We need a battery-powered survey aeroplane that takes off and lands vertically. The buyers are mapping and inspection firms. They fly it themselves with a crew of two, often from a farm track or a forest clearing, and they pay for every repair. So a broken drive or tail should be something they change, not a reason to send the aircraft back. It sits in the middle of the market: cost matters, but not more than hours in the air. Plan on 120 a year.

It has to carry up to 2.2 kg. With our standard 0.3 kg mapping camera it should stay up 3.5 hours and weigh 13.1 kg ready to fly. Span is 2.5 m, to suit the pads that crews already use. It travels in an estate car, so no piece may be longer than 1.3 m, and it goes together in the field without tools. With the full load and a nearly empty battery it must still have a third more lift than its weight. A short in one drive must not take the flight controls with it. It works in dry weather, but often stands in full summer sun. The camera looks straight down. Its flange is 62 x 78 mm with four screws at 52 x 68, round a 46 mm lens barrel.

On making it: we have mills, lathes, sheet-metal and laser work, forming, moulding and casting suppliers, printers of most kinds, routers, a paint shop, anodising and board assembly. We buy in motors, electronics and stock profiles in most materials. We have no laminating room and don't want one.

## Design

**What the hours and the landing ask**

Energy comes first. With the light camera I expect 14.4 kg including leads, paint and glue, and 16.3 kg with 2.2 kg aboard. Hovering at 14.4 kg takes about 2.7 kW. Two 6S packs of 32 Ah at 45.6 V hold 1,460 Wh, so a pure multicopter would be down after half an hour. A wing has to carry the aircraft, and the rotors may work for only a couple of minutes.

Structure and drives are sized for 16.3 kg. The cases are 3.8 g in a gust or pull-out, each lift rotor at its 60 N limit, and a landing with 0.5 g of sideways drift.

**Rotors that stop, not rotors that tilt**

Tilting rotors would use the same motors twice. Four fixed lift drives cost about 1.4 kg of dead mass in cruise (259 g of motor, 32 g of propeller and 68 g of controller each). But tilting puts pivots and actuators in the lift path, and the operator would have to maintain them. Fixed rotors and a separate cruise propeller leave nothing to tilt, so I accept the mass.

The rotors stand 800 apart both ways, on two booms under the wing. The cruise propeller is at the tail, which leaves the nose to the packs and puts the pitot tube in clean air. A V-tail has two panels to build and fit, where a plain tail has three. The aircraft stands on two legs and a fin. I put the balance point about 200 high, so to stand 0.5 g of forward drift the feet must reach 100 ahead of it. Upright legs reach about 112; swept back to 75, they would let it tip at 0.37 g.

**A wing for slow, cheap cruise**

At 2.5 m span, chords from 292 to 178 give about 0.59 m². With a cambered section 13% thick and a lift coefficient of 1.39, 14.4 kg stalls near 16.8 m/s. Cruise at 1.3 times that is just under 22 m/s. I estimate 10.4 N of drag there, and 378 W from the packs with avionics. Taking off 90 Wh for hovering, (1,460 - 90) / 378 gives 3.6 hours.

**Lift on the last of the charge**

At 16.3 kg each rotor hovers with 40 N and 0.96 N m; the motor is rated for 1.05. On the last tenth of the charge the packs give 40.5 V. Less 36.5 A through 0.14 ohm, that leaves 35.4 V, and at 240 rpm/V about 8,500 rpm and 60 N. Four make 240 N against 160 N of weight. The motors and controllers are bought, and the 432 propellers are driven directly.

The pusher needs 0.58 N m in cruise against a rated 0.8. Each control surface asks about 0.15 N m at 28 m/s; a 0.9 N m servo with an 18 arm on a 24 horn gives 1.2.

**Carbon where the loads run**

A 20/17 carbon tube, 815 long, joins the wings and reaches from boom to boom. At 3.8 g, after the relief from wing and boom mass, I estimate 113 N m at the root. Over a section modulus of 375 mm³ that is 300 MPa, which would yield a 6061 tube of the same size. The carbon tube's own limit must come from its supplier.

Each boom has one unbroken 20 x 20 x 1 carbon tube, with a motor carrier milled from 6061 bonded in each end. A round tube would need keys to line up motors, pods and saddle; the square one does it by shape. The phase leads enter by a slot in its top. With both rotors at 60 N the bending there is about 20.5 N m, or about 70 MPa on the slotted section with its round corners.

The boom hangs from the wing by two M5 thumb screws with wing heads. Each pulls a 14 x 28 aluminium foot onto an aluminium yoke, metal to metal. Drift on one leg gives 80 N x 0.2185 m = 17.5 N m of roll. Two screws at 700 N, acting 14 from the seats' edge, hold 19.6 N m.

**Skins without a laminating room**

Injection tools for metre-long skins would never pay at 120 a year, and sintering them would be heavy and slow. I vacuum-form them in ASA, which stands sunlight, and paint them white. Forming asks for an even wall, draft and an open side. So the fuselage is two 1.4 halves parted on the centre plane, and each wing has an upper and a lower skin of 1.08.

Such thin skins would buckle between ordinary ribs. Each wing therefore has six routed cores of rigid foam, windowed to save mass, with both skins bonded to them. Two 8 x 1.5 carbon strips and a plywood web make the spar.

Sculpted pieces that collect several bores and seats are sintered PA12: ribs, tail cone, tail panels, pods. They need no tools, but every hollow needs a way out for the powder. Flat frames and trays are laser-cut 3 mm birch plywood, which tabs and notches line up.

**Power that fails one branch at a time**

The packs feed a power board through a 175 A main fuse. From there each wing has an 80 A fuse, the pusher 60 A, and the servo and avionics supplies their own small ones. Unplugging either pack stops every drive. Two lift controllers sit inside each inner wing, with their fins standing out below into the airstream. The pusher's leads pass under the compass as a twisted pair.

**Building it and taking it apart**

Bulkheads, trays, strips, main fuse and power board go together on the bench, and the two shells are bonded round them. Wings are built up on the lower skin and closed with the upper one. The tail goes on the fuselage first, then the wings with their booms, then packs, belly cover and hatches.

In the field the wings slide on the joiner, with their connectors mating blind, and a thumb screw locks each. Booms and tail panels also have thumb screws, and the tail cone has three toggle latches. The camera sits on the belly cover, which comes off with four hand fasteners and two toggles. Motors, controllers and servos are screwed in, so a workshop with keys and a soldering iron can change them.

**Check against the brief**

- Payload 2.2 kg: structure and drives are sized for it; to be tested.
- 3.5 hours: 3.6 by calculation, but only on the whole charge. With a tenth in reserve it is 3.2, so with a sensible reserve the target is missed. Would the buyer take that, or heavier packs?
- 13.1 kg: missed. I expect 14.4, the price of ASA and nylon in place of laminate. Would the buyer take it, or pay for bought laminate skins?
- Span 2.5 m: met; 2 x (106 + 1,024 + 120) = 2,500.
- Longest piece 1.3 m: met; a wing panel is 1.14 m, and a boom with its blades turned lengthwise 1.23.
- A third more lift than weight: 1.5 times by calculation, on the last tenth of the charge; to be tested.
- No tools in the field: every field joint is worked by hand. But 700 N in an M5 screw takes about 0.7 N m, on top of its locking patch. On a 12 mm knurled head 0.7 / 0.012 = 58 N would have to rub at each finger, so the boom screws have wing heads 30 wide, which need only 23. Whether fingers reach that is to be tested.
- A short in one drive: each branch has its own fuse, so the flight controls should stay alive if it clears before the main fuse; to be worked out and tested. But the two lift drives of a wing share a fuse, and if it blows in hover the aircraft comes down. So in hover the autopilot keeps it below 30 m and 5 m/s of drift, and stops the other wing's pair within half a second, which is to be tested. By then 120 N on 14.4 kg can have added 4 m/s. At 9 m/s, 3 s of fall take it 27 m, so with room for wind everyone stands 50 m off. While it gains or loses speed it can come down much farther ahead, so that path must lie over empty ground. This stays open: would the buyer take it, or pay for more lift drives on fuses of their own?
- Summer sun: to be tested. ASA grows more than the carbon bonded to it, and the skins may ripple: 30 K above bonding they see 7 MPa at 3.8 g, and buckle at 9. Hotter skins, and the packs' heat, have to be worked out.
- Camera: met for the mounting, with four holes at 52 x 68 and room for the 46 barrel between their posts. Whether the 44 window clears the corners of the picture is to be tested.
- Farm track or clearing: missed on rough ground; it needs a firm, even pad. Missed too in a clearing whose trees stand near 30 m or higher, as it may not hover above them to fly off or come in; more lift drives could raise that limit. Near the ground the pusher parks with its blades level; a sensor at its shaft's end gives its controller the angle.
- Drive or tail changed by the operator: met for the tail, whose cone and panels come off by hand. Missed for a single lift motor or controller: they are screwed in, but their leads are soldered to the boom's connector. They need plugs of their own, or would the buyer stock whole booms and wings? How easily a lift motor's leads come out of its boom is to be tested.
- Cost: not costed; parts and hours must be priced before release.

Two weak spots come from my own choices, and aren't settled. The turning pusher's tip clears a flat floor by only 19 (222 high, 203 radius), so it has to park near the ground, and the aircraft wants a firm, even pad. Rough ground asks for longer legs and fin, or will crews always lay a pad? And pods and skins are bonded, so a crushed one means cutting or a new assembly; the pods should be screwed on, and the buyer asked about the skins.

design.py (build123d, millimetres) builds the pieces and their assembly, and ends with product, the parts list, where each made piece names the folder of its shop programs. Its other words: bodies: what moves as one, the first standing still; joins: how the copies of a body hold; joints: a tree, each at 0 in the pose drawn; loops: pins that close a linkage; cables: drawn only; order: each copy with the way it comes from, and how far; show: about six seconds of the product at work; carries: the load of its use; yearly: how many are made in a year; spec: the ratings, loads, sizes and flows of such a product; drives: what moves each axis; tools: tool points with their payload; balances: it walks, flies, swims or balances. Part 1 of 5:

FILE: design.py
"""Survey drone: a 2.5 m aeroplane with four lift rotors, a V-tail and a pusher.

The nose points to +x and the left wing to +y; x = 0 is the middle of the rotor square.
"""
import math
from bisect import bisect
from collections import namedtuple
from functools import cache
from itertools import accumulate

from build123d import *


def grid(x, y):
    return [(i * x, j * y) for i in (-1, 1) for j in (-1, 1)]


GLUE, FIT, PLAY = 0.16, 0.1, 0.3  # bond line on a skin, in a socket, and play a side of what slides
SEAM, CHAMFER = 0.09, 0.5  # half the bond line between two shells' rims, and the lead-in of turned pieces
SHELL, SKIN, NYLON, PLY = 1.4, 1.08, 1, 3  # walls of fuselage, wing and sintered shells, and the plywood

# ---------------------------------------------------------------- outer shape
# Fuselage rows: x, half width, top, bottom, fullness above and below the widest line (2 is an ellipse).
NOSE_X, NOSE_Z, TAIL_X, THRUST_Z = 463, 149, -809, 222
HULL = [(NOSE_X, 4, 153, 145, 2, 2), (453, 28, 174, 130, 2.1, 2.2), (430, 52, 199, 118, 2.1, 2.4), (390, 71, 223, 109, 2.1, 2.6),
        (320, 88, 248, 102, 2.2, 2.8), (230, 99, 266, 99, 2.2, 2.8), (120, 104, 276, 97, 2.2, 2.8), (0, 103, 277, 96, 2.2, 2.8),
        (-120, 97, 275, 100, 2.2, 2.8), (-240, 85, 271, 111, 2.2, 2.7), (-380, 66, 265, 135, 2.2, 2.5), (-520, 46, 259, 162, 2.2, 2.3),
        (-660, 32, 252, 185, 2.1, 2.1), (TAIL_X, 24, 246, 198, 2, 2)]
DRAFT = 0.03  # spine and keel fall away from the mould's parting by this slope

# Wing: its own frame stands at the root's leading edge, with y along the panel.
WING_AT, DIHEDRAL, INCIDENCE = (112, 106, 228.5), 0.6, 2.5
ROOT_CHORD, END_CHORD, PANEL, WING_SWEEP = 292, 178, 1024, 80
WING_THICK, WING_CAMBER, CREST, TRAILING_EDGE = 0.13, 0.05, 0.3, 2.4
# Root fairing: rows of a place round the section, from the upper trailing edge (-1) by the nose (0) to the lower (1), and how far it spreads on the fuselage there.
BLEND, BLEND_TRAIL = [(-1, 2.5), (-0.8, 4), (-0.5, 3), (-0.25, 5), (0, 8), (0.5, 8), (0.8, 7), (1, 3)], 12
BLEND_RIM = 0.8  # its rim stands this far off the shell, and the adhesive's fillet fairs it
TIP_RADIUS, TIP_ARC = 185, 131  # the tip curls up along this arc
# Tail panel: NACA 0010, in a frame like the wing's.
TAIL_AT, TAIL_ANGLE = (-606, 34, 238), 32
TAIL_CHORD, TAIL_END_CHORD, TAIL_PANEL, TAIL_SWEEP, TAIL_TIP, TAIL_THICK = 200, 132, 286, 102, 54, 0.10
# Booms: rows of x, half width, top, bottom; the pod closes round the rotor's axis.
ROTOR_X, BOOM_Y, BOOM_Z, POD_R = 400, 400, 200, 42
BOOM = [(0, 16, 216, 184), (168, 16, 215, 185), (300, 14.5, 213.5, 186.5), (335, 16, 213.5, 186.5), (355, 25, 214, 186), (375, 36, 214, 186), (ROTOR_X, 40, 214, 186)]
SADDLE_END = 168
# The saddle rises into the wing: rows of x, height over the boom's axis and fullness.
PYLON = [(-SADDLE_END, 36, 3), (-120, 40, 4), (60, 40, 4), (88, 36, 4), (100, 29, 3.5), (115, 21, 2.9), (132, 17, 2.5), (150, 15.4, 2.4), (SADDLE_END, 15, 2.34)]
# Blades that it stands on: rows of z, leading edge, chord, thickness.
LEG, LEG_WAY = [(3, 109, 41, 8), (188, 131, 85, 13)], [0, 0, -1]
LEG_WALL, LEG_TENON, LEG_BAR, LEG_BAR_AT = 1.3, 25, (12, 5, 180), (97, 8)  # the carbon bar inside, and its foot's x and z
FIN = [(26, -755, 79, 9), (204, -604, 201, 17)]
FIN_BLEND, TAIL_BLEND, TAIL_BURIED = 6, 4, 28  # how far the roots of fin and tail spread on the cone, and how deep the tail's seats reach into it
SHOE = [(3, -783, 52, 7.5), (8, -774, 62, 8), (16, -764, 71, 8.5), (26, -755, 79, 9)]
# Propeller blades: rows of radius, chord, thickness.
LIFT_BLADE = [(10, 17, 5), (24, 20, 4.5), (42, 38, 4), (66, 46, 3.6), (100, 43, 3), (140, 35, 2.4), (180, 26, 1.8), (206, 19, 1.4), (216, 12, 1.2)]
PUSHER_BLADE = [(12, 20, 15), (30, 25, 11), (56, 31, 7.5), (94, 34, 5.5), (132, 31, 4.2), (170, 25, 3), (194, 18, 2.2), (203, 12, 1.8)]
LIFT_PITCH, PUSHER_PITCH = 5.8 * 25.4, 12 * 25.4

# ---------------------------------------------------------------- fuselage
JOINT_X = -445  # the tail cone parts here
CAP_AT, CAP_LEAN, CAP_LAP, CAP_WALL = (401, 0, 196.5), 7, 10, 1.1  # the nose cap's seam meets the front hatch's lower edge here
FRONT_HATCH_LENGTH, HATCH_R, HATCH_GAP = 261, 10, 0.5
REAR_HATCH, REAR_HATCH_Z = (-194, -417), 233
BAY, BAY_Z, BAY_R = (108, -150), 175, 22  # the payload compartment
LEDGE, STEP, OPENING_R, HOOK_SLOPE = 10, 1.7, 11, 13  # the sunk rim that hatches lie on and hook under
UNDER_LEDGE = STEP + SHELL + GLUE
LATCHES = {"front": (163, 43, 1), "rear": (-400, 0, 1), "bay front": (91, 89, -1), "bay rear": (-133, 82, -1)}  # x, y, back or belly
NOSE_FRAME_X, FRONT_FRAME_X, REAR_FRAME_X = 323, 112, -159  # rear faces of the bulkheads
BATTERY_BAY, BATTERY_Z = (260, 150, 85), 128
PACK, PACK_X, STRAP_X, STRAP = (205, 70, 82), 219, (175, 265), (20, 1.2)
STOP, STOP_X, STOP_HOLE, STOP_SCREW_Y = (15, 2, 130), (PACK_X - PACK[0] / 2 - 3, 78), 10, 45  # a padded angle behind the packs, and its place for longer ones
DECK_Z, DECK_FRONT, TRAY_Z, TRAY_END, TAB_Y, TAB_W = 184, 48, 194, -385, 72, 16
SPINE, FRONT_KEEL, REAR_KEEL, STRIP_HALF, STRIP_SEAT = (143, -190), (376, FRONT_FRAME_X), (-153, -411), 12, 4  # strips inside the shells' seam
RING_DEPTH, SPIGOT, CONE_MOUTH, JOINT_PLUG_Z, SHELF_SCREW_Y, SHELF_Z = 14, 14, 3, 196, 40, 189
# Toggle latches, about the point where each crosses its joint; x runs along the skin from the catch to the lever.
TOGGLE_Z, TOGGLE_W, TOGGLE_HOLES, CATCH_HOLES = 220, 18, [(17, 0), (27, 0)], [(-10, -5), (-10, 5)]
TOGGLE_PIVOT, TOGGLE_EYE, TOGGLE_HOOK, TOGGLE_WIRE, TOGGLE_T = (9, 6.5), (21, 5), (-4.5, 5), 2, 1  # the wire's pull lies under the pivot, past centre
BAY_TOGGLE_X, BAY_TOGGLE_Z, BAY_CATCH_Z, BACKING = -8, 155, 187, (18, 10, 10)  # on the payload compartment: the middles of base's and catch's screws
BOARD, BOARD_R, BOARD_X, BOARD_HOLES, SPACER, POST = (88, 148, 2), 4, -108, [(23, -48), (23, 14), (23, 48), (-16, -69), (-16, 69)], 10, 15
# The board's terminals stand in one row along its front edge, its headers along the rear one; its y runs to the right
TERMINAL_X, LUG_REACH, TERMINALS = 36, 13, {"L+": -66, "L-": -48, "BAT-": -28, "BAT+": -7, "P-": 12, "P+": 30, "R-": 48, "R+": 66}
BOARD_HEADERS, HEADER_Z, HEADER_MOUTH, BOARD_COVER, COVER_VENTS = {"radio": 6, "payload": 17, "autopilot": 31, "regulator": 47}, 4, 9, 1, range(-38, -1, 6)
# Terminals: thread, block's side and height, screw's length, the ring lug's width, thickness and sleeved barrel, and the pins' rows, pitch, diameter and holes
Terminal = namedtuple("Terminal", "d side high screw ring thick barrel rows pitch pin hole")
MAIN, BRANCH = Terminal(6, 13, 8, 8, 12, 1.5, 8.5, 5, 2.54, 1.5, 1.48), Terminal(5, 10, 6, 6, 10, 1, 7, 3, 4.435, 1.1, 1.85)
WINDOW_X, WINDOW_D = -10, 44
CAMERA, CAMERA_Z, CAMERA_HOLES, CAMERA_PLUG = (66, 58, 44), 128, grid(26, 34), (16, 7, 14)
PUCK_X, PUCK_D, PUCK_Z, PUCK_H, PUCK_LEAD_Y = -128, 66, 279, 16, 10
PITOT_D, PITOT_LENGTH = 4.5, 77
ANTENNA_AT, ANTENNA_RAKE, SMA_D, SMA_NUT, SMA_LENGTH = (-213, 176), 27, 6.35, (8, 2), 11
JACK_SEAL, JACK_SEAT = (9, 6.4, 1), -SHELL - 0.9  # a rubber washer, squeezed between the jack's flange and the shell
GILLS, GILL_Z, VENTS, SLOT_W = range(-683, -714, -10), 206, range(-461, -506, -11), 3.5
FIN_PEGS, SHOE_PEGS, SOLE = (-665, -765), (-775, -803), 3
FIN_PEG_D, SHOE_PEG_D, PEG_BOSS, PEG_SLOT = 8, 5, 12, 1.2  # of each two sockets one is round and locates; the other is a slot, this much longer than wide
SHOE_WINDOWS, SHOE_BAR = ((6, 13), (16, 22)), 4  # two rows of windows, and the uprights round them
MOUNT_D, MOUNT_LENGTH, MOUNT_BORE, MOUNT_FLOOR, MOUNT_LAP = 47, 30, 41.2, 4, 12
MOUNT_HOLES = (16, 4.5, 3.2, 8)  # for the shaft's sensor, the motor's screws, the cone's screws and the leads' bush
PLUG_Y, PLUG_Z, PLUG_GRIP, HOLDER, HOLDER_SCREWS, LEAD_SLOT, PUSHER_ESC_X = 24, 248, 40, (90, 24, 3), grid(41, 8), (21, 10), -528
PILOT_X, RADIO_X, RADIO_Y, PAD = -258, -345, 23, (36, 30, 3)
REGULATOR, REGULATOR_X = (55, 40, 18), -204  # under the tray, reached from the payload bay
FUSE_HOLDER, FUSE_X, FUSE_LEAD_Z, FUSE_SCREW_X, TIE_X = (56, 20, 24), 0, 17, 20, 10  # the main fuse stands on the deck's spine, with the minus lead tied beside it
MAIN_LEAD, FEED_LEAD, PHASE_LEAD, PUSHER_WAY = 5.5, 4.5, 2.4, (-30, 190.5)  # the pusher's leads pass the rear bulkhead at this y and z

# ---------------------------------------------------------------- wing (in its own frame, but for joiner, pins, plug and boom screws)
JOINER_AT, JOINER_D, JOINER_LENGTH, SLEEVE_D, SLEEVE_END = (-4, 238.5), 20, 815, 22, 408
WING_SLEEVE, FUSELAGE_SLEEVE = 301, 210
LOCK_AT, LOCK_Y, REAR_PIN_AT, WING_PLUG_AT, WING_PLUG_LEAN = (28, 243), 116, (-120, 225.5), (-58, 233.5), 6
PIN_D, PIN_LENGTH, PIN_GROOVE = 6, 30, (4, 3.4, 8)  # the groove's diameter, width and distance from the tip
ROOT_RIB, SPAR_FORK, BOOM_RIB, RIB_FLANGE, ROOT_WEB, BOOM_WEB = 20, 12, (279, 309), 1.5, 2, 4
SPAR_X, SPAR_SWEEP, SPAR_CAP, TIP_LAP = -87.5, 0.04, (8, 1.5), 10
CAP_TILT, CAP_BED = {1: 1.8, -1: 0.9}, {1: FIT, -1: 0}  # the upper (1) and lower (-1) cap lean with their skins; the upper has a thicker bond line under the crest
INSIDE = SKIN + 2 * FIT  # ribs, caps and cores lie this deep, behind the skins' bond line
SCRAPE = (1.5, 0.25)  # how wide and deep the skins' long routed edges are scraped on the inside
CORE_WEB, CORE_NOSE, CORE_END, CORE_R, BAY_ROOF, WAY_ROOF, PHASE_ROOF = 3.5, 10, 0.92, 6.5, 11.5, 15, 19.5  # the rigid foam inside the wing
BOOM_SCREWS, BOOM_SCREW_LENGTHS, BOOM_THREAD, HARDPOINT_D, HARDPOINT_BORE, BOOM_PLUG_X = (27, -107), (45, 30), 7, 12, 5.5, -48
SEAT, SEAT_R, SEAT_Z, FOOT_T, SEAT_INSERT = (14, 28), 2, 18.5, 7, (8, 8)  # where a hardpoint's foot stands on a yoke, over the boom's axis
AILERON_FROM, AILERON_HINGE, AILERON_HORN_Y, AILERON_SLOPE, AILERON_BEVEL = 523, 0.8, 645, 11.9, 34
SERVO_LEAD_X, SERVO_LEAD_Z, SERVO_WAY = -186, 13, 14
ESC_AT, ESC_PLATE, ESC_SCREWS = (-169, 201), (84, 90, 2), [(x, y) for x in (-38, 38) for y in (-39, -13, 13, 39)]
ESC, ESC_FINS, ESC_HOLES, ESC_PITCH = (70, 30, 11), (50, 24, 6), 30, 32
# ---------------------------------------------------------------- tail panel (in its own frame)
RUDDER_FROM, RUDDER_HINGE_X, RUDDER_HORN_Y = 22, (-154, -196), 100
TAIL_ROD_X, TAIL_ROD_D, TAIL_ROD, TAIL_PIN_X, TAIL_PLUG_X = -52, 8, (-26, 99), -150, -104
TAIL_LOCK_X, TAIL_LOCK_Y, TAIL_ROOT, TAIL_RIBS = -68, 7, 16, (150, 220)
# ---------------------------------------------------------------- control surfaces (about the hinge line at the horn)
HINGE_GAP, HINGE_BEVEL, HINGE_STRIP, END_GAP = 0.8, 30, (14, 0.25), 1
AILERON_LID, AILERON_WALL = 1, 0.8
COVER, COVER_T, COVER_SEAT, BAY_GAP, COVER_X, COVER_Y, COVER_SCREWS = 52, 1.5, 0.4, 0.6, 56, -16, grid(22, 22)
SERVO, SERVO_AXIS_X, SERVO_LUGS, SERVO_LUG_Y = (30, 10, 30), 7, 18, (-3, -9)
SERVO_SCREWS = [(x, y) for x in (-SERVO_LUGS, SERVO_LUGS) for y in SERVO_LUG_Y]
ARM, ARM_T, HORN, HORN_T, HORN_TAB, HORN_SLOPE = 18, 2, 24, 2, (-14, -27), 8.6
BALL_D, BALL_W, LINK_LENGTH, PUSHROD = 4.8, 5, 16, 40
AILERON_TRAVEL, RUDDER_TRAVEL = 20, 25
# ---------------------------------------------------------------- booms and motors
TUBE, TUBE_WALL, TUBE_R, TUBE_END, TUBE_SLOT, BOOM_WALL = 20, 1, 2.5, 366, (42, 9), 1.2  # one square tube runs through each boom
WELL_D, POD_FLOOR, POD_OPENING, POD_RINGS = 61, 2.5, 35, ((SADDLE_END - 2, SADDLE_END + 12), (258, 266), (352, 355))
# The motors' carrier: its bar's width and reach past the rotor's axis, its spigot's length, flanges and bevel, and its stop's length and height
CARRIER_W, CARRIER_NOSE, CARRIER_SPIGOT, CARRIER_FLANGE, CARRIER_BEVEL, CARRIER_STOP = 25, 14, 30, 3, 1, (2.5, 0.8)
CARRIER_HALF, CARRIER_HOLES = TUBE / 2 - TUBE_WALL - FIT, (3.4, 10, 8)  # holes for the motor's screws, its shaft's end and its air
# Outrunners: can and stator diameter, stack's foot and height, seat, base, teeth, poles, bearing, base screws and their circle.
Motor = namedtuple("Motor", "can stator foot stack seat base teeth poles bearing screw circle")
LIFT = Motor(58, 50, 7.5, 13, 28, 6, 24, 28, (6, 13, 5), 3, 25)
PUSH = Motor(50, 42, 12, 31, 58, 7, 12, 14, (8, 16, 5), 4, 30)
LIFT_HUB, PROP_SCREW_X, PROP_PLATE_T = (26, 6), 6, 1.5
PUSHER_HUB, PUSHER_STUD, PUSHER_TURN, WASHER = (34, 18), 33, 0, (28, 8.5, 3)
# Connectors: width, height, depth of each half, contacts (x, y, diameter), the pitch of the ears that it is screwed by, and how far sleeved solder cups stand out behind
Connector = namedtuple("Connector", "width height depth contacts ears cups", defaults=[0])
WING_PLUG = Connector(46, 13, 14, ((4, 0, 5), (-4, 0, 5), *((x, y, 1) for reach in (10.5, 14, 17.5) for x, y in grid(reach, 2))), 54)
BOOM_PLUG = Connector(46, 11, 10, tuple((6 * k - 15, 0, 3.5) for k in range(6)), 54, 5)
POWER_PLUG = Connector(26, 15, 18, ((5.5, 0, 8), (-5.5, 0, 8)), 34)
TAIL_PLUG = Connector(13, 7, 10, tuple((x, 0, 1.5) for x in (-3.5, 0, 3.5)), 0)
EAR_W, EAR_T, EAR_SUNK, SHROUD, FLOAT = 7, 2, 2.2, 7, 0.5  # a screwed socket floats on its ears' bushes by more than any joint's play
EAR_PILOT, JOINT_BLOCK = 7.3, 10  # depth of the ear screws' blind holes, and of the two blocks at the tail joint, where they run right through

LOW, HIGH = (Align.CENTER, Align.CENTER, Align.MIN), (Align.CENTER, Align.CENTER, Align.MAX)
WING = Pos(*WING_AT) * Rot(DIHEDRAL, 0, 0) * Rot(0, -INCIDENCE, 0)
TAIL = Pos(*TAIL_AT) * Rot(TAIL_ANGLE, 0, 0)


# ---------------------------------------------------------------- helpers and outer bodies
def right(place):
    """The place on the right side that answers to one on the left."""
    plane, flip = Plane(place), lambda v: (v.X, -v.Y, v.Z)
    return Plane(flip(plane.origin), x_dir=flip(plane.x_dir), z_dir=flip(plane.z_dir)).location


def both(*places):
    return [*places, *map(right, places)]


def both_flat(place, thick):
    """A flat piece serves the right side turned over."""
    return [place, right(place) * Pos(0, 0, thick) * Rot(180, 0, 0)]


def mirrored(shape):
    return shape.mirror(Plane.XZ)


def block(x0, x1, y0, y1, z0, z1):
    return Solid.make_box(abs(x1 - x0), abs(y1 - y0), abs(z1 - z0), Plane((min(x0, x1), min(y0, y1), min(z0, z1))))


def rod(d, a, b):
    way = Vector(b) - Vector(a)
    return Solid.make_cylinder(d / 2, way.length, Plane(a, z_dir=way))


def peg(place, d, z0, z1):
    return place * rod(d, (0, 0, z0), (0, 0, z1))


def rounded(length, width, radius):
    outline = Face(Wire.make_rect(length, width))
    return outline.fillet_2d(radius, outline.vertices())


def polygon(corners, radius=0.0):
    face = Face(Wire.make_polygon(corners))
    return face.fillet_2d(radius, face.vertices()) if radius else face


def oblong(place, d, longer, z0, z1):
    """A peg drawn out along its place's x."""
    with BuildSketch(mode=Mode.PRIVATE) as plan:
        SlotCenterToCenter(longer, d)
    return place * upright(plan.face(), z0, z1)


def upright(face, z0, z1):
    """A plan drawn out between two heights."""
    return Solid.extrude(Pos(0, 0, z0) * face, (0, 0, z1 - z0))


def slab(place, length, width, radius, z0, z1):
    """A plate with round corners about a place's z axis."""
    return place * upright(rounded(length, width, radius), z0, z1)


def teardrop(a, ra, b, rb):
    """The face that wraps two circles."""
    a, b = Vector(*a), Vector(*b)
    way, lean = (b - a).normalized(), math.degrees(math.acos((ra - rb) / (b - a).length))
    up, down = (way.rotate(Axis.Z, turn) for turn in (lean, -lean))
    return Face(Wire([Edge.make_three_point_arc(a + up * ra, a - way * ra, a + down * ra), Edge.make_line(a + down * ra, b + down * rb),
                      Edge.make_three_point_arc(b + down * rb, b + way * rb, b + up * rb), Edge.make_line(b + up * rb, a + up * ra)]))


def between(rows, at):
    """The row at a place, on a smooth curve through the given rows that never overshoots them."""
    steps = [b[0] - a[0] for a, b in zip(rows, rows[1:])]
    rates = [[(v - u) / h for u, v in zip(a, b)] for a, b, h in zip(rows, rows[1:], steps)]
    slopes = [rates[0], *([2 * p * q / (p + q) if p * q > 0 else 0 for p, q in zip(a, b)] for a, b in zip(rates, rates[1:])), rates[-1]]
    k = min(max(bisect([r[0] for r in rows], at) - 1, 0), len(steps) - 1)
    t, h = (at - rows[k][0]) / steps[k], steps[k]
    return [(1 + 2 * t) * (1 - t) ** 2 * a + t * (1 - t) ** 2 * h * p + t * t * (3 - 2 * t) * b + t * t * (t - 1) * h * q
            for a, b, p, q in zip(rows[k], rows[k + 1], slopes[k], slopes[k + 1])][1:]


def evenly(points, count):
    """Points at even steps along a fine polyline."""
    run = [0, *accumulate(math.dist(a, b) for a, b in zip(points, points[1:]))]
    spots = [(min(bisect(run, s := run[-1] * k / count), len(run) - 1) - 1, s) for k in range(count + 1)]
    return [tuple(u + (v - u) * (s - run[i]) / (run[i + 1] - run[i]) for u, v in zip(points[i], points[i + 1])) for i, s in spots]


def oval_points(half, top, bottom, above, below, lean=0.0, mid=None):
    """(y, z) from keel to spine round the left side of a section that is fuller than an ellipse."""
    mid, points = (top + bottom) / 2 if mid is None else mid, []
    for k in range(361):
        across, up = math.sin(k * math.pi / 360), -math.cos(k * math.pi / 360)
        power, high = (above, top - mid) if up > 0 else (below, mid - bottom)
        reach = (abs(across) ** power + abs(up) ** power) ** (-1 / power)
        points.append((half * across * reach, mid + (high - lean * half * across * reach) * up * reach))
    return points


def oval(x, *sizes, past=None, **more):
    """A section across x; with past, only its left half, carried that far over the middle."""
    side = oval_points(*sizes, **more)
    if past is None:
        side = evenly(side, 16)
        ring = [Vector(x, y, z) for y, z in side] + [Vector(x, -y, z) for y, z in side[-2:0:-1]]
        return Wire([Edge.make_spline(ring, periodic=True, parameters=list(range(33)))])
    points = [Vector(x, y, z) for y, z in evenly([(-past, side[0][1] - DRAFT * past), *side, (-past, side[-1][1] + DRAFT * past)], 18)]
    return Wire([Edge.make_spline(points, parameters=list(range(19))), Edge.make_line(points[-1], points[0])])


def hull_row(x, inset=0.0):
    """Half width, top, bottom and fullness of the fuselage at x, a depth under its skin."""
    rows = [(math.sqrt(NOSE_X + 0.2 - r[0]), *r[1:]) for r in HULL]
    here, behind = (between(rows, math.sqrt(NOSE_X + 0.2 - v)) for v in (x, x - 0.01))
    return [here[i] + way * inset * math.hypot(1, (behind[i] - here[i]) * 100) for i, way in enumerate((-1, -1, 1))] + here[3:]


def hull_y(x, z, inset=0.0):
    side = oval_points(*hull_row(x, inset), DRAFT)
    k = bisect([p[1] for p in side], z)
    (y0, z0), (y1, z1) = side[k - 1:k + 1]
    return y0 + (y1 - y0) * (z - z0) / (z1 - z0)


def hull_z(x, y, inset=0.0, side=1):
    half, top, bottom, above, below = hull_row(x, inset)
    power = above if side > 0 else below
    return (top + bottom) / 2 + side * ((top - bottom) / 2 - DRAFT * abs(y)) * (1 - abs(y / half) ** power) ** (1 / power)


def on_hull(x, y, side=1):
    """A place on the fuselage's back (1) or belly (-1), its z pointing out."""
    def at(u, v):
        return Vector(u, v, hull_z(u, v, 0, side))
    along, across = at(x + 0.5, y) - at(x - 0.5, y), at(x, y + 0.05) - at(x, y - 0.05)
    return Plane(at(x, y), x_dir=along, z_dir=along.cross(across) * side).location


def on_flank(x, z, rake):
    """A place on the fuselage's left side, its z pointing out and its x down, raked back."""
    def at(u, v):
        return Vector(u, hull_y(u, v), v)
    down = at(x - math.sin(math.radians(rake)), z - math.cos(math.radians(rake))) - at(x, z)
    return Plane(at(x, z), x_dir=down, z_dir=(at(x + 1, z) - at(x, z)).cross(down)).location


def hull_section(x, inset):
    """The fuselage's section at x, laid flat: its y and z become x and y."""
    return Face(Plane.YZ.offset(x).to_local_coords(oval(x, *hull_row(x, inset), lean=DRAFT)))


@cache
def hull(front, back, inset=0.0, past=None):
    """The fuselage between two stations, as a solid."""
    fine = [front + (back - front) * (k / 200) ** 2 for k in range(201)]
    stations = evenly([(x, 2 * hull_row(x)[0]) for x in fine], 20 if front > 440 else round((front - back) / 35) + 3)
    return Solid.make_loft([oval(x, *hull_row(x, inset), lean=DRAFT, past=past) for x, _ in stations])


def foil_z(s, chord, thick, camber, side, edge=TRAILING_EDGE):
    """Height of a NACA four-digit section's upper (1) or lower (-1) face at the fraction s of its chord."""
    half = 5 * thick * (0.2969 * math.sqrt(s) - 0.126 * s - 0.3516 * s ** 2 + 0.2843 * s ** 3 - 0.1036 * s ** 4)
    mean = camber * (1 - ((s - CREST) / (CREST if s < CREST else 1 - CREST)) ** 2)
    return chord * (mean + side * half) + side * s * edge / 2


def foil_points(chord, thick, camber=0.0, inset=0.0, end=1.0, edge=TRAILING_EDGE):
    """(x, z) from the upper trailing edge round the nose, which lies at the origin, to the lower one."""
    def at(t):
        s = end * (1 - math.cos(t * math.pi / 2))
        return Vector(-s * chord, foil_z(s, chord, thick, camber, 1 if t < 0 else -1, edge))
    points = []
    for k in range(-14, 15):
        way = (at(min(k / 14 + 1e-4, 1)) - at(max(k / 14 - 1e-4, -1))).normalized()
        point = at(k / 14) + Vector(way.Y, -way.X) * inset
        points.append((point.X, point.Y))
    return points


def foil(place, *sizes, **more):
    points = [Vector(x, 0, z) for x, z in foil_points(*sizes, **more)]
    return place * Wire([Edge.make_spline(points, parameters=list(range(len(points)))), Edge.make_line(points[-1], points[0])])


def wing_chord(y):
    return ROOT_CHORD + (END_CHORD - ROOT_CHORD) * y / PANEL


def wing_x(y, s=0.0):
    return -WING_SWEEP * y / PANEL - s * wing_chord(y)


def wing_z(x, y, side):
    return foil_z((wing_x(y) - x) / wing_chord(y), wing_chord(y), WING_THICK, WING_CAMBER, side)


def wing_body(y0, y1, inset=0.0, end=1.0):
    return Solid.make_loft([foil(Pos(wing_x(y), y), wing_chord(y), WING_THICK, WING_CAMBER, inset, end) for y in (y0, y1)], ruled=True)


def tip_rows(count=14):
    """A rounded tip: (share of its length, share of its chord)."""
    shares = [0.995 * math.sin(k * math.pi / 400) for k in range(201)]
    return evenly([(s, (1 - s ** 2.4) ** (1 / 2.4)) for s in shares], count)


def wing_tip_body(inset=0.0, end=1.0, count=15):
    sections = []
    for along, share in tip_rows()[:count]:
        chord, turn = wing_chord(PANEL + along * TIP_ARC) * share, along * TIP_ARC / TIP_RADIUS
        place = Pos(wing_x(PANEL + along * TIP_ARC, 1) + chord, PANEL + TIP_RADIUS * math.sin(turn), TIP_RADIUS * (1 - math.cos(turn)))
        sections.append(foil(place * Rot(math.degrees(turn), 0, 0), chord, WING_THICK, WING_CAMBER * share, inset, end))
    return Solid.make_loft(sections)


def tail_chord(y):
    return TAIL_CHORD + (TAIL_END_CHORD - TAIL_CHORD) * y / TAIL_PANEL


def tail_x(y, s=0.0):
    return -TAIL_SWEEP * y / TAIL_PANEL - s * tail_chord(y)


def tail_z(x, y, side):
    return foil_z((tail_x(y) - x) / tail_chord(y), tail_chord(y), TAIL_THICK, 0, side)


def tail_body(y0, y1, inset=0.0, end=1.0):
    return Solid.make_loft([foil(Pos(tail_x(y), y), tail_chord(y), TAIL_THICK, 0, inset, end) for y in (y0, y1)], ruled=True)


def tail_tip_body(inset=0.0, end=1.0, count=15):
    rows = [(TAIL_PANEL + along * TAIL_TIP, share) for along, share in tip_rows()[:count]]
    return Solid.make_loft([foil(Pos(tail_x(y, 1 - share), y), tail_chord(y) * share, TAIL_THICK, 0, inset, end) for y, share in rows])


def foil_ring(points):
    """A section through points from one trailing edge round the nose to the other, and a last one between these edges."""
    return Wire([Edge.make_spline(points[:-1], parameters=list(range(len(points) - 1))), Edge.make_spline([*points[-2:], points[0]], parameters=[0, 1, 2])])


def ring_normals(outline, axis):
    """The way out at each point of such a section."""
    last = len(outline) - 2
    return [*((outline[min(k + 1, last)] - outline[max(k - 1, 0)]).cross(axis).normalized() for k in range(last + 1)), Vector()]


def closed_outline(points):
    return [*points, (points[0] + points[-1]) / 2]


def into_hull(point, toward, depth):
    """Where the line from a point outside the fuselage to one inside it comes a depth under the skin."""
    for _ in range(24):
        middle = (point + toward) / 2
        inside = abs(middle.Y) < hull_row(middle.X, depth)[0] and hull_z(middle.X, middle.Y, depth, -1) < middle.Z < hull_z(middle.X, middle.Y, depth)
        point, toward = (point, middle) if inside else (middle, toward)
    return point


def root_blend(lines, *buried, foot=None):
    """Each line of a skin runs from its start toward its corner on the fuselage, sweeps out to its end there, and goes on straight through the buried sections;
    with a foot, it comes straight from that section."""
    rings = [foil_ring([start * (1 - t) ** 2 + corner * 2 * t * (1 - t) + end * t * t for start, corner, end in lines]) for t in (0, 0.2, 0.4, 0.6, 0.8, 1)]
    first, back = foil_ring(foot) if foot else rings[0], [rings[-1], *map(foil_ring, buried)]
    straight = Shell.make_loft([first, rings[0]], ruled=True).faces() if foot else []
    return Solid(Shell([Face(first), *straight, *Shell.make_loft(rings).faces(), *Shell.make_loft(back, ruled=True).faces(), Face(back[-1])])).fix()


def stub_body():
    """The left wing root's fairing."""
    outline, lines, sunk = closed_outline([Vector(x, -PLAY, z) for x, z in foil_points(ROOT_CHORD, WING_THICK, WING_CAMBER)]), [], []
    for k, (point, normal) in enumerate(zip(outline, ring_normals(outline, Vector(0, 1, 0)))):
        spread = Vector(-BLEND_TRAIL * min(abs(k / 14 - 1), 1) ** 8, 0, 0)
        spread = spread + normal * between(BLEND, k / 14 - 1)[0] if normal.length else spread * 1.15
        start, out = ((WING * Pos(p)).position for p in (point, point + spread))
        corner, end = (Vector(p.X, hull_y(p.X, p.Z, -BLEND_RIM), p.Z) for p in (start, out))
        lines.append((start, corner, end))
        sunk.append(end - Plane(on_flank(end.X, end.Z, 0)).z_dir * 3 * BLEND_RIM)
    return root_blend(lines, sunk, [Vector(p.X, 20, p.Z) for p in sunk])


def tail_stub_body():
    """The seat of the left tail panel, blended into the cone."""
    outline, lines, buried = closed_outline([Vector(x, -PLAY, z) for x, z in foil_points(TAIL_CHORD, TAIL_THICK)]), [], []
    for point, normal in zip(outline, ring_normals(outline, Vector(0, 1, 0))):
        spread = normal * TAIL_BLEND if normal.length else Vector(-1, 0, 0)
        start, deep, out, under = ((TAIL * Pos(p + Vector(0, y, 0))).position for p in (point, point + spread) for y in (0, -TAIL_BURIED))
        lines.append((start, into_hull(start, deep, 0), into_hull(out, under, NYLON / 2)))
        buried.append(under)
    return root_blend(lines, buried)


def fin_body():
    """The fin, blended into the cone's keel."""
    foot, top = (closed_outline([Vector(lead + x, -y, z) for x, y in foil_points(chord, thick / chord)]) for z, lead, chord, thick in FIN)
    lines, buried = [], []
    for low, high, normal in zip(foot, top, ring_normals(top, Vector(0, 0, 1))):
        corner, spread = into_hull(low, high, 0), normal * FIN_BLEND if normal.length else Vector(-1, 0, 0)
        out = corner + spread
        lines.append((corner + (low - corner).normalized() * 1.5 * FIN_BLEND, corner, Vector(out.X, out.Y, hull_z(out.X, out.Y, NYLON / 2, -1))))
        buried.append(Vector(out.X, out.Y, THRUST_Z - FIN_BLEND))
    return root_blend(lines, buried, foot=foot)


def boom_row(x, inset=0.0):
    half, top, bottom = between(BOOM, min(abs(x), ROTOR_X))
    share = math.sqrt(1 - (max(x - ROTOR_X, 0) / (POD_R - inset)) ** 2)
    middle, high, full = (top + bottom) / 2 - BOOM_Z, ((top - bottom) / 2 - inset) * share ** 0.6, 2.3 + 0.7 * (half - 14.5) / 25.5
    return (half - inset) * share, middle + high, middle - high, full, full


def boom_body(x0, x1, inset=0.0, count=8):
    """A length of boom about its own axis."""
    fine = [x1 + (x0 - x1) * (k / 300) ** 2 for k in range(301)]
    return Solid.make_loft([oval(x, *boom_row(x, inset)) for x, _ in evenly([(x, 2 * boom_row(x)[0]) for x in fine], count)])


def saddle_body():
    """The middle of the boom, about its axis."""
    sections = []
    for x in (SADDLE_END * (k / 12 - 1) for k in range(25)):
        (half, _, bottom, _, below), (top, above) = boom_row(x), between(PYLON, x)
        sections.append(oval(x, half, top, bottom, above, below, mid=0))
    return Solid.make_loft(sections)


def blade_body(rows, z0, z1, inset=0.0, end=1.0):
    """A leg, the fin or its shoe between two heights."""
    steps = 1 if len(rows) == 2 else 6
    sizes = [(z, *between(rows, z)) for z in (z0 + (z1 - z0) * k / steps for k in range(steps + 1))]
    return Solid.make_loft([foil(Pos(lead, 0, z) * Rot(90, 0, 0), chord, thick / chord, 0, inset, end) for z, lead, chord, thick in sizes], ruled=steps == 1)


def propeller_blade(rows, pitch, steepest):
    """A blade along +y that pulls toward +z when it moves toward +x."""
    sections = []
    for r in (rows[0][0] + (rows[-1][0] - rows[0][0]) * k / 16 for k in range(17)):
        chord, thick = between(rows, r)
        angle = min(math.degrees(math.atan(pitch / (2 * math.pi * r))), steepest * min(r / 40, 1))
        sections.append(foil(Pos(0, r) * Rot(0, -angle, 0) * Pos(0.42 * chord, 0), chord, thick / chord, 0.03, edge=0.6))
    return Solid.make_loft(sections)


# ---------------------------------------------------------------- places
ALONG_Y, OVER = Rot(-90, 0, 0), Rot(180, 0, 0)
IN_WING = WING.inverse()
FRONT_HATCH = Pos(*CAP_AT) * Rot(0, CAP_LEAN, 0)
BOOM_AXIS = Pos(0, BOOM_Y, BOOM_Z)
SEATS = [BOOM_AXIS * Pos(x, 0, SEAT_Z) for x in BOOM_SCREWS]
PUSHER = Pos(TAIL_X - MOUNT_LENGTH, 0, THRUST_Z) * Rot(0, -90, 0)
ROTORS = [Pos(x, y, BOOM_Z + POD_FLOOR) for y in (BOOM_Y, -BOOM_Y) for x in (ROTOR_X, -ROTOR_X)]  # front left, rear left, front right, rear right
ANTENNA = on_flank(*ANTENNA_AT, ANTENNA_RAKE)
BOARD_AT = Pos(BOARD_X, 0, DECK_Z - SPACER) * OVER
AFT, PLUGGED = Rot(0, -90, 0) * Rot(0, 0, 90), Pos(0, 0, 1) * OVER  # a socket that looks aft, and the plug's face over any socket's
HOLDER_AT = Plane.YZ.offset(FRONT_FRAME_X + PLY).location * Pos(0, PLUG_Z)
POWER_SOCKET = Pos(FRONT_FRAME_X + PLY + HOLDER[2] + POWER_PLUG.depth + 1 + FIT, PLUG_Y, PLUG_Z) * AFT
FUSE_AT = Pos(FUSE_X, -TERMINALS["BAT+"], DECK_Z + PLY)
DECK_SPINE = (FUSE_AT.position.Y - FUSE_HOLDER[1] / 2, FUSE_AT.position.Y + FUSE_HOLDER[1] / 2 + MAIN_LEAD)
WING_SOCKET = Pos(WING_PLUG_AT[0], WING_AT[1] - 0.7, WING_PLUG_AT[1]) * Rot(0, -WING_PLUG_LEAN, 0) * ALONG_Y
BOOM_SOCKET = Pos(BOOM_PLUG_X, BOOM_Y, BOOM_Z + TUBE / 2 + BOOM_PLUG.depth + 2) * OVER
JOINT_SOCKET = Pos(JOINT_X - SPIGOT, 0, JOINT_PLUG_Z) * AFT
TAIL_SOCKET = TAIL * Pos(TAIL_PLUG_X, -0.7, 0) * ALONG_Y
CAMERA_SOCKET = Pos(WINDOW_X, CAMERA[1] / 2 - 5, CAMERA_Z + CAMERA[2] / 2) * ALONG_Y
SHELF_SCREWS = [JOINT_SOCKET * Pos(y, 0, 4) * OVER for y in (-SHELF_SCREW_Y, SHELF_SCREW_Y)]
PUSHER_ESC = Pos(PUSHER_ESC_X, 0, SHELF_Z)
TOGGLES = [on_hull(JOINT_X, 0, -1), *both(on_flank(JOINT_X, TOGGLE_Z, 0) * Rot(0, 0, -90))]  # belly, left, right
BAY_BASE_SEAT, BAY_CATCH_SEAT = (on_flank(BAY_TOGGLE_X, z, 0) for z in (BAY_TOGGLE_Z, BAY_CATCH_Z))
BAY_TOGGLE, BAY_CATCH = BAY_BASE_SEAT * Pos(-sum(x for x, _ in TOGGLE_HOLES) / 2, 0), BAY_CATCH_SEAT * Pos(-CATCH_HOLES[0][0], 0)
BASES, CATCHES = [*TOGGLES, *both(BAY_TOGGLE)], [*TOGGLES, *both(BAY_CATCH)]
STOP_AT = Pos(STOP_X[0], 0, BATTERY_Z) * Rot(0, 0, 180)
LEG_BAR_FOOT = Plane((LEG_BAR_AT[0], 0, LEG_BAR_AT[1]), x_dir=(1, 0, -LEG_WAY[0] / LEG_WAY[2]), z_dir=-Vector(LEG_WAY)).location
RADIAL_SCREWS = [PUSHER * Rot(0, 0, a) * Pos(MOUNT_D / 2, 0, MOUNT_LAP / 2 - MOUNT_LENGTH) * Rot(0, 90, 0) for a in range(45, 360, 90)]


def latch_places(name):
    x, y, side = LATCHES[name]
    return both(on_hull(x, y, side)) if y else [on_hull(x, y, side)]


def ear_screws(face, plug):
    return [face * Pos(x, 0, -EAR_SUNK) for x in (-plug.ears / 2, plug.ears / 2)]


def terminal_kind(name):
    return MAIN if name.startswith("BAT") else BRANCH


def terminal_pins(kind):
    return GridLocations(kind.pitch, kind.pitch, kind.rows, kind.rows)


def terminal_places(kind, z=0.0):
    """The terminals of one kind, a height over the board's face."""
    return [BOARD_AT * Pos(TERMINAL_X, y, BOARD[2] + z) for name, y in TERMINALS.items() if terminal_kind(name) is kind]


def plug_pocket(face, plug, z0, z1, play=FIT):
    return slab(face, plug.width + 2 * play, plug.height + 2 * play, 2, z0, z1)


def plug_seat(face, plug, depth, play=FIT, pilot=EAR_PILOT):
    """The room for a screwed plug or socket: its body, its ears and their screws' pilot holes."""
    ears = slab(face, plug.ears + EAR_W + 2 * play, EAR_W + 2 * play, 2, -EAR_SUNK - EAR_T, 4)
    return [plug_pocket(face, plug, -depth, 4, play), ears, *(peg(place, 1.7, -pilot, 0) for place in ear_screws(face, plug))]


def plug_opening(plug):
    """What a skin loses to a screwed socket."""
    return rounded(plug.ears + EAR_W + 2 * FLOAT, plug.height + 2 * FLOAT, 2.2)


def spanwise(at, y=0.0):
    """A place at (x, z) whose z axis points to the left wing tip."""
    return Pos(at[0], y, at[1]) * ALONG_Y


def wing_height(x, side):
    """Height of the wing's upper or lower face over the floor, in line with the boom."""
    inner = (IN_WING * Pos(x, BOOM_Y, WING_AT[2])).position
    return (WING * Pos(inner.X, inner.Y, wing_z(inner.X, inner.Y, side))).position.Z


def seat_room(place, grow, z0, z1):
    """The outline of a hardpoint's foot and of the yoke under it."""
    return slab(place, SEAT[0] + 2 * grow, SEAT[1] + 2 * grow, SEAT_R + grow, z0, z1)


def spar_x(y):
    return SPAR_X - SPAR_SWEEP * y


def under_wing(x, y):
    """A place on the wing's lower face, its z pointing in."""
    along, across = Vector(40, 0, wing_z(x + 20, y, -1) - wing_z(x - 20, y, -1)), Vector(0, 40, wing_z(x, y + 20, -1) - wing_z(x, y - 20, -1))
    return Plane((x, y, wing_z(x, y, -1)), x_dir=along, z_dir=along.cross(across)).location


Surface = namedtuple("Surface", "panel hinge inner outer cover servo horn eye arm_eye slope travel")


def surface(panel, height, ends, horn_y, travel, lean=0.0):
    """A control surface's hinge line on the upper skin, and the places of its servo and linkage about that line."""
    a, b = (Vector(x, y, height(x, y, 1) + HINGE_STRIP[1] / 2 + FIT) for x, y in ends)
    at, way = a + (b - a) * ((horn_y - a.Y) / (b.Y - a.Y)), (b - a).normalized()
    forward = way.cross(Vector(0, 0, 1))
    hinge = Plane(at, x_dir=forward, z_dir=forward.cross(way)).location

    def level(x, y, side):
        point = (hinge * Pos(x, y)).position
        return height(point.X, point.Y, side) - point.Z
    fall = level(COVER_X - 20, COVER_Y, -1) - level(COVER_X + 20, COVER_Y, -1)
    cover = Pos(COVER_X, COVER_Y, level(COVER_X, COVER_Y, -1)) * Rot(0, math.degrees(math.atan(fall / 40)), 0) * Pos(0, 0, COVER_SEAT)
    servo = cover * Pos(SERVO_AXIS_X, -COVER_Y, SERVO[1] / 2) * ALONG_Y
    slope = math.degrees(math.atan((level(7, 0, 1) - level(-7, 0, 1)) / 14))
    horn = Rot(0, -lean, 0)
    return Surface(panel, hinge, (a - at).dot(way), (b - at).dot(way), cover, servo, horn, (horn * Pos(0, 0, -HORN)).position, servo.position - Vector(0, 0, ARM), slope, travel)


AILERON = surface(WING, wing_z, [(wing_x(y, AILERON_HINGE), y) for y in (AILERON_FROM, PANEL)], AILERON_HORN_Y, AILERON_TRAVEL, AILERON_SLOPE - HORN_SLOPE)
RUDDER = surface(TAIL, tail_z, list(zip(RUDDER_HINGE_X, (RUDDER_FROM, TAIL_PANEL))), RUDDER_HORN_Y, RUDDER_TRAVEL)
AILERON_TOP = AILERON.hinge * Rot(0, -AILERON_SLOPE, 0) * Pos(0, 0, -HINGE_STRIP[1] / 2 - 1.5 * FIT)  # in the aileron's upper face
ESC_SEAT = under_wing(*ESC_AT) * Pos(0, 0, COVER_SEAT)
ESC_PLACES = [ESC_SEAT * Pos(x, 0) * Rot(0, 0, 90) for x in (ESC_PITCH / 2, -ESC_PITCH / 2)]
LOCK = Pos(LOCK_AT[0], LOCK_Y, LOCK_AT[1])
TAIL_LOCK = Pos(TAIL_LOCK_X, TAIL_LOCK_Y)


def on_surfaces(places):
    """Places about the hinge of the left and right aileron, then the left and right ruddervator."""
    return [p for s in (AILERON, RUDDER) for p in both(*(s.panel * s.hinge * q for q in places(s)))]


def beside(point, y):
    """A place on a linkage pin, y from the plane of arm and horn."""
    return Pos(point.X, y, point.Z) * ALONG_Y

def link_places(s):
    """The two ball links, each with its x along the pushrod."""
    offset = Vector(0, ARM_T / 2 + BALL_W / 2, 0)
    return [Plane(a + offset, x_dir=b - a, z_dir=(0, 1, 0)).location for a, b in ((s.arm_eye, s.eye), (s.eye, s.arm_eye))]


# ---------------------------------------------------------------- fuselage pieces
def hatch_outlines(grow, radius=None):
    """The front hatch, rear hatch and payload compartment seen from the side, each running on past the fuselage."""
    def outline(place, x0, x1, z0, z1, corner):
        face = Face(Wire.make_rect(x0 - x1 + 2 * grow, z1 - z0 + 2 * grow, Plane(((x0 + x1) / 2, 0, (z0 + z1) / 2), x_dir=(1, 0, 0), z_dir=(0, -1, 0))))
        return place * face.fillet_2d(radius or corner + grow, face.vertices())
    return [outline(FRONT_HATCH, 60, -FRONT_HATCH_LENGTH, 0, 130, HATCH_R), outline(Pos(), *REAR_HATCH, REAR_HATCH_Z, 320, HATCH_R), outline(Pos(), *BAY, 40, BAY_Z, BAY_R)]


def hatch_prisms(grow, radius=None):
    return [Solid.extrude(Pos(0, -130) * face, (0, 260, 0)) for face in hatch_outlines(grow, radius)]


def side_body(front, back, inset=0.0):
    """The left side of the fuselage with its sunk hatch rims, a depth under the skin."""
    past = 3 + 2 * inset
    ends = zip(*([Pos(0, y) * face.outer_wire() for face in hatch_outlines(inset + grow)] for y, grow in ((-20, -0.2), (120, 0.2))))  # the steps have draft
    sunk = [Solid.make_loft(pair, ruled=True) - hull(front + 1, back - 1, STEP + inset, past + 1) for pair in ends]
    return hull(front, back, inset, past) - sunk


def valleys(solid):
    """The edges at which a solid's faces meet in a hollow."""
    def hollow(edge):
        a, b = (face.normal_at(edge @ 0.5) for face in solid.faces() if any(edge.is_same(e) for e in face.edges()))
        return a.get_angle(b) > 20 and solid.is_inside(edge @ 0.5 + (a - b).normalized() * 0.3)
    return [edge for edge in solid.edges() if hollow(edge)]


ROOT_SEATS = [(JOINER_AT, SLEEVE_D), (LOCK_AT, PIN_D), (REAR_PIN_AT, PIN_D)]


def root_outlines():
    """The shell's windows under the wing root's fairing, for the joiner's sleeve and the wing's leads."""
    return [spanwise(JOINER_AT, WING_AT[1]) * rounded(SLEEVE_D + 2 * PLAY, SLEEVE_D + 2 * PLAY, 8), WING_SOCKET * rounded(WING_PLUG.width + 6, WING_PLUG.height + 6, 5.5)]


PUCK_LEAD = on_hull(PUCK_X, PUCK_LEAD_Y)


def side_drillings():
    """Place and diameter of the holes for the antenna's jack, the puck's lead and the latches' screws; the belly's lie half in each shell."""
    return [(ANTENNA, 6.5), (PUCK_LEAD, 7), *((place * Pos(*at), 3.2) for place in TOGGLES[:2] for at in TOGGLE_HOLES),
            *((BAY_CATCH * Pos(*at), 3.2) for at in CATCH_HOLES)]


@cache
def make_left_shell():
    with BuildPart() as shell:
        add(side_body(412, JOINT_X + FIT))
        room = side_body(413, JOINT_X - 1, SHELL).solid()
        add(room.fillet(SHELL, valleys(room)), mode=Mode.SUBTRACT)
        add(block(-500, 500, -20, SEAM, 0, 400), mode=Mode.SUBTRACT)
        add(FRONT_HATCH * block(-FIT, 60, -20, 120, -150, 100), mode=Mode.SUBTRACT)
        add(hatch_prisms(-LEDGE, OPENING_R), mode=Mode.SUBTRACT)
        add([Solid.extrude(face, (0, -50, 0)) for face in root_outlines()], mode=Mode.SUBTRACT)
        add([peg(place, d, -4, 2) for place, d in side_drillings()], mode=Mode.SUBTRACT)
    return shell.part


def make_right_shell():
    return mirrored(make_left_shell())


def make_nose_cap():
    back = CAP_AT[0] - 30

    def band(front, outer, inner, x0, x1):
        return (hull(front[0], back, outer) - hull(front[1], back - 1, inner)) & FRONT_HATCH * block(x0, x1, -100, 100, -150, 100)
    with BuildPart() as cap:
        # The spigot lies in the shells, and carries the front hatch's edge
        spigot = band((420, 421), STEP, STEP + SHELL, -CAP_LAP, 3) + band((420, 421), 0.6, STEP + 0.6, 0, 3)
        add(band((NOSE_X, NOSE_X - 4), 0, CAP_WALL, 0, 90) + spigot)
        add(FRONT_HATCH * block(-CAP_LAP - 1, 0, -100, 100, -2, LEDGE + 0.5), mode=Mode.SUBTRACT)
        add(rod(13, (NOSE_X - 20, 0, NOSE_Z), (NOSE_X - 2.5, 0, NOSE_Z)))
        add(rod(6 + 2 * FIT, (NOSE_X - 21, 0, NOSE_Z), (NOSE_X + 1, 0, NOSE_Z)), mode=Mode.SUBTRACT)
    return cap.part


def hatch_shell(index, front, back, latches):
    return (hull(front, back) - hull(front + 1, back - 1, SHELL) & hatch_prisms(-HATCH_GAP)[index]) - [peg(p, 3.4, -4, 2) for name in latches for p in latch_places(name)]


def make_front_hatch():
    with BuildPart() as hatch:
        add(FRONT_HATCH.inverse() * hatch_shell(0, 412, 130, ["front"]))
        add(block(-HATCH_GAP, 60, -120, 120, -10, 100), mode=Mode.SUBTRACT)
    return hatch.part


def make_rear_hatch():
    with BuildPart() as hatch:
        add(hatch_shell(1, REAR_HATCH[0] + 5, REAR_HATCH[1] - 5, ["rear"]))
    return hatch.part


PAN_SCREWS = both(*(BAY_TOGGLE * Pos(*at) for at in TOGGLE_HOLES))


def make_payload_pan():
    with BuildPart() as pan:
        add(hatch_shell(2, BAY[0] + 5, BAY[1] - 5, ["bay front", "bay rear"]))
        add([peg(Pos(WINDOW_X, 0), WINDOW_D, 80, 110), *(peg(place, 3.4, -4, 2) for place in PAN_SCREWS)], mode=Mode.SUBTRACT)
    return pan.part


def toggle_backing(seat, turn):
    """Bonded inside the skin, it takes a pair of screws; the same piece serves both sides"""
    length, width, depth = BACKING
    screws = [Rot(0, 0, turn) * Pos(x, 0) for x in (-5, 5)]
    with BuildPart() as backing:
        add([slab(Rot(0, 0, turn), length, width, 3, -4.4, 0), *(peg(place, 7.5, -depth, 0) for place in screws)])
        add(seat.inverse() * hull(BAY_TOGGLE_X + 20, BAY_TOGGLE_X - 20, SHELL + GLUE), mode=Mode.INTERSECT)
        add([peg(place, 2.3, -depth - 1, 0) for place in screws], mode=Mode.SUBTRACT)
    return backing.part


@cache
def make_base_backing():
    return toggle_backing(BAY_BASE_SEAT, 0)


@cache
def make_catch_backing():
    return toggle_backing(BAY_CATCH_SEAT, 90)


def lining(x0, x1, outer, inner, half, side=1):
    """A band along the fuselage's back (1) or belly (-1), between two depths under the skin and out to a half width."""
    def edge(x, depth):
        reach = half * hull_row(x, depth)[0] / hull_row(x, outer)[0]
        points = [Vector(x, y, hull_z(x, y, depth, side)) for y in (reach * math.sin(k * math.pi / 40) / math.sin(0.3 * math.pi) for k in range(-12, 13))]
        return Edge.make_spline(points, parameters=list(range(25)))
    steps = max(3, round((x0 - x1) / 30))
    pairs = [(edge(x, outer), edge(x, inner)) for x in (x0 + (x1 - x0) * k / steps for k in range(steps + 1))]
    return Solid.make_loft([Wire([a, Edge.make_line(a @ 1, b @ 1), b, Edge.make_line(b @ 0, a @ 0)]) for a, b in pairs])


def latch_bar(name, x0, x1, half):
    """A strip bonded under a hatch's rim, with a pad and insert for each latch; the pad is flush with the rim"""
    places = latch_places(name)
    with BuildPart() as bar:
        add(lining(x0, x1, UNDER_LEDGE, UNDER_LEDGE + 1.8, half, LATCHES[name][2]))
        add([peg(place, 10, -8, 0) & hull(x0 + 5, x1 - 5, STEP) for place in places])
        add([peg(place, 4, -9, 0) for place in places], mode=Mode.SUBTRACT)
    return bar.part


def make_front_latch_bar():
    return latch_bar("front", 170, 149, 55)


def make_rear_latch_bar():
    return latch_bar("rear", -394, REAR_HATCH[1] + 2, 30)


def make_bay_front_bar():
    return latch_bar("bay front", BAY[0] - 2, 85, 93)


def make_bay_rear_bar():
    return latch_bar("bay rear", -127, BAY[1] + 2, 84)


def hatch_tongue(edge):
    """Bonded under a hatch, it hooks under the rim that ends at x = edge, and slopes to lead in"""
    root = Pos(edge, 0, hull_z(edge, 0, UNDER_LEDGE))
    with BuildPart() as tongue:
        add(lining(edge + 5, edge - 18, SHELL + GLUE, UNDER_LEDGE + 3, 12))
        hook = root * Rot(0, HOOK_SLOPE, 0) * root.inverse() * lining(edge + 12, edge - 8, UNDER_LEDGE + PLAY, 12, 24)
        add(block(edge - 2.5, edge + 7, -15, 15, 190, 300) - hook, mode=Mode.SUBTRACT)
    return tongue.part


FRONT_RIM_X, REAR_RIM_X = CAP_AT[0] - CAP_LAP + 2.5, REAR_HATCH[0] - LEDGE


def make_front_tongue():
    return hatch_tongue(FRONT_RIM_X)


def make_rear_tongue():
    return hatch_tongue(REAR_RIM_X)


def strip_seat_z(x, side):
    """The height at which a bulkhead's notch lies on the spine's (1) or the keel's (-1) strip."""
    return hull_z(x + PLY / 2, 0, STRIP_SEAT, side)


def seam_strip(ends, side, frames):
    """Both shells lap on it; its cleats space the bulkheads"""
    with BuildPart() as strip:
        add(lining(*ends, SHELL + GLUE, SHELL + GLUE + 1.2, STRIP_HALF, side))
        for x in frames:
            add(lining(min(x + PLY + 2.5, ends[0]), max(x - 2.5, ends[1]), SHELL + 1, STRIP_SEAT + 3, STRIP_HALF / 2, side))
            seat = strip_seat_z(x, side) + side * FIT
            add(block(x - FIT, x + PLY + FIT, -STRIP_HALF, STRIP_HALF, seat, seat - 10 * side), mode=Mode.SUBTRACT)
        add([peg(place, 8, -6, 2) for place in both(PUCK_LEAD)], mode=Mode.SUBTRACT)
    return strip.part


def make_spine_strip():
    return seam_strip(SPINE, 1, (FRONT_FRAME_X, REAR_FRAME_X))


def make_front_keel_strip():
    return seam_strip(FRONT_KEEL, -1, (NOSE_FRAME_X, FRONT_FRAME_X))


def make_rear_keel_strip():
    return seam_strip(REAR_KEEL, -1, (REAR_FRAME_X,))


def strip_notches(x):
    """What a bulkhead loses to the seam's strips, laid flat."""
    return [Pos(0, strip_seat_z(x, side) + 5 * side) * Face(Wire.make_rect(2 * STRIP_HALF + 1, 10)) for side in (1, -1)]


def make_nose_bulkhead():
    """It stops the packs and carries the battery tray's tongue"""
    with BuildPart() as frame:
        with BuildSketch():
            add(hull_section(NOSE_FRAME_X + PLY, SHELL + GLUE))
            add(strip_notches(NOSE_FRAME_X), mode=Mode.SUBTRACT)
            with Locations((0, 152)):
                Rectangle(300, 200, align=(Align.CENTER, Align.MIN), mode=Mode.SUBTRACT)
            with Locations((0, BATTERY_Z - PLY / 2)):
                Rectangle(60 + 2 * FIT, PLY + 2 * FIT, mode=Mode.SUBTRACT)
            with Locations((0, 115)):
                SlotOverall(50, 7, mode=Mode.SUBTRACT)
        extrude(amount=PLY)
    return frame.part


def make_front_bulkhead():
    """The battery bay passes through it; the power plugs' holder is screwed on above"""
    with BuildPart() as frame:
        with BuildSketch():
            add(hull_section(FRONT_FRAME_X + PLY, SHELL + GLUE))
            add(strip_notches(FRONT_FRAME_X), mode=Mode.SUBTRACT)
            with Locations((0, BATTERY_Z - PLY - FIT)):
                RectangleRounded(BATTERY_BAY[1] + 6, 107, 2, align=(Align.CENTER, Align.MIN), mode=Mode.SUBTRACT)
            with Locations((0, PLUG_Z)):
                with GridLocations(2 * PLUG_Y, 0, 2, 1):
                    SlotOverall(*LEAD_SLOT, mode=Mode.SUBTRACT)
                with Locations(*HOLDER_SCREWS):
                    Circle(1.6, mode=Mode.SUBTRACT)
            with Locations((0, 113)):
                SlotOverall(70, 10, mode=Mode.SUBTRACT)
        extrude(amount=PLY)
    return frame.part


def make_plug_holder():
    """Each battery plug sits its whole depth in a pocket, against a shoulder, and is screwed by its ears; it is changed from the front hatch"""
    faces = [HOLDER_AT.inverse() * face for face in both(POWER_SOCKET * PLUGGED)]
    with BuildPart() as holder:
        with BuildSketch():
            RectangleRounded(*HOLDER[:2], 4)
        extrude(amount=HOLDER[2])
        add([slab(face, POWER_PLUG.width + 4, POWER_PLUG.height + 4, 3, -POWER_PLUG.depth - 1, 0) for face in faces])
        add([slab(face, POWER_PLUG.ears + EAR_W + 3, EAR_W + 3, 3, -POWER_PLUG.depth - 1, 0) for face in faces])
        add([peg(Pos(*at), 7.5, 0, 10) for at in HOLDER_SCREWS])
        add([room for face in faces for room in plug_seat(face, POWER_PLUG, POWER_PLUG.depth + FIT)] + [peg(Pos(*at), 2.3, -1, 11) for at in HOLDER_SCREWS], mode=Mode.SUBTRACT)
        with BuildSketch():
            with GridLocations(2 * PLUG_Y, 0, 2, 1):
                SlotOverall(*LEAD_SLOT)
        extrude(amount=2 * HOLDER[2], mode=Mode.SUBTRACT)
    return holder.part


def make_rear_bulkhead():
    """Deck and tray are tabbed into it; the signal leads pass over them, the pusher's leads between them, and the board's small ones under them"""
    with BuildPart() as frame:
        with BuildSketch():
            add(hull_section(REAR_FRAME_X, SHELL + GLUE))
            add(strip_notches(REAR_FRAME_X), mode=Mode.SUBTRACT)
            with Locations((0, 226)):
                RectangleRounded(120, 48, 18, mode=Mode.SUBTRACT)
            with Locations((0, 152)):
                RectangleRounded(128, 54, 22, mode=Mode.SUBTRACT)
            with Locations(PUSHER_WAY):
                SlotOverall(2 * FEED_LEAD + 5, FEED_LEAD + 1.5, mode=Mode.SUBTRACT)
            with Locations(*[(y, z + PLY / 2) for y in (-TAB_Y, TAB_Y) for z in (DECK_Z, TRAY_Z)]):
                Rectangle(TAB_W + 2 * FIT, PLY + 2 * FIT, mode=Mode.SUBTRACT)
        extrude(amount=PLY)
    return frame.part


def frame_tabs():
    """The plans of a tray's two tabs in the rear bulkhead."""
    return [Pos(REAR_FRAME_X + PLY / 2, y) * Face(Wire.make_rect(PLY + 1, TAB_W)) for y in (-TAB_Y, TAB_Y)]


def tray_face(z, stations):
    """A tray's outline between the fuselage's sides."""
    edge = [Vector(x, min(hull_y(x, h, SHELL + GLUE) for h in (z, z + PLY))) for x in stations]
    other = [Vector(p.X, -p.Y) for p in edge]
    face = Face(Wire([Edge.make_spline(edge), Edge.make_line(edge[-1], other[-1]), Edge.make_spline(other[::-1]), Edge.make_line(other[0], edge[0])]))
    return face if face.normal_at().Z > 0 else -face
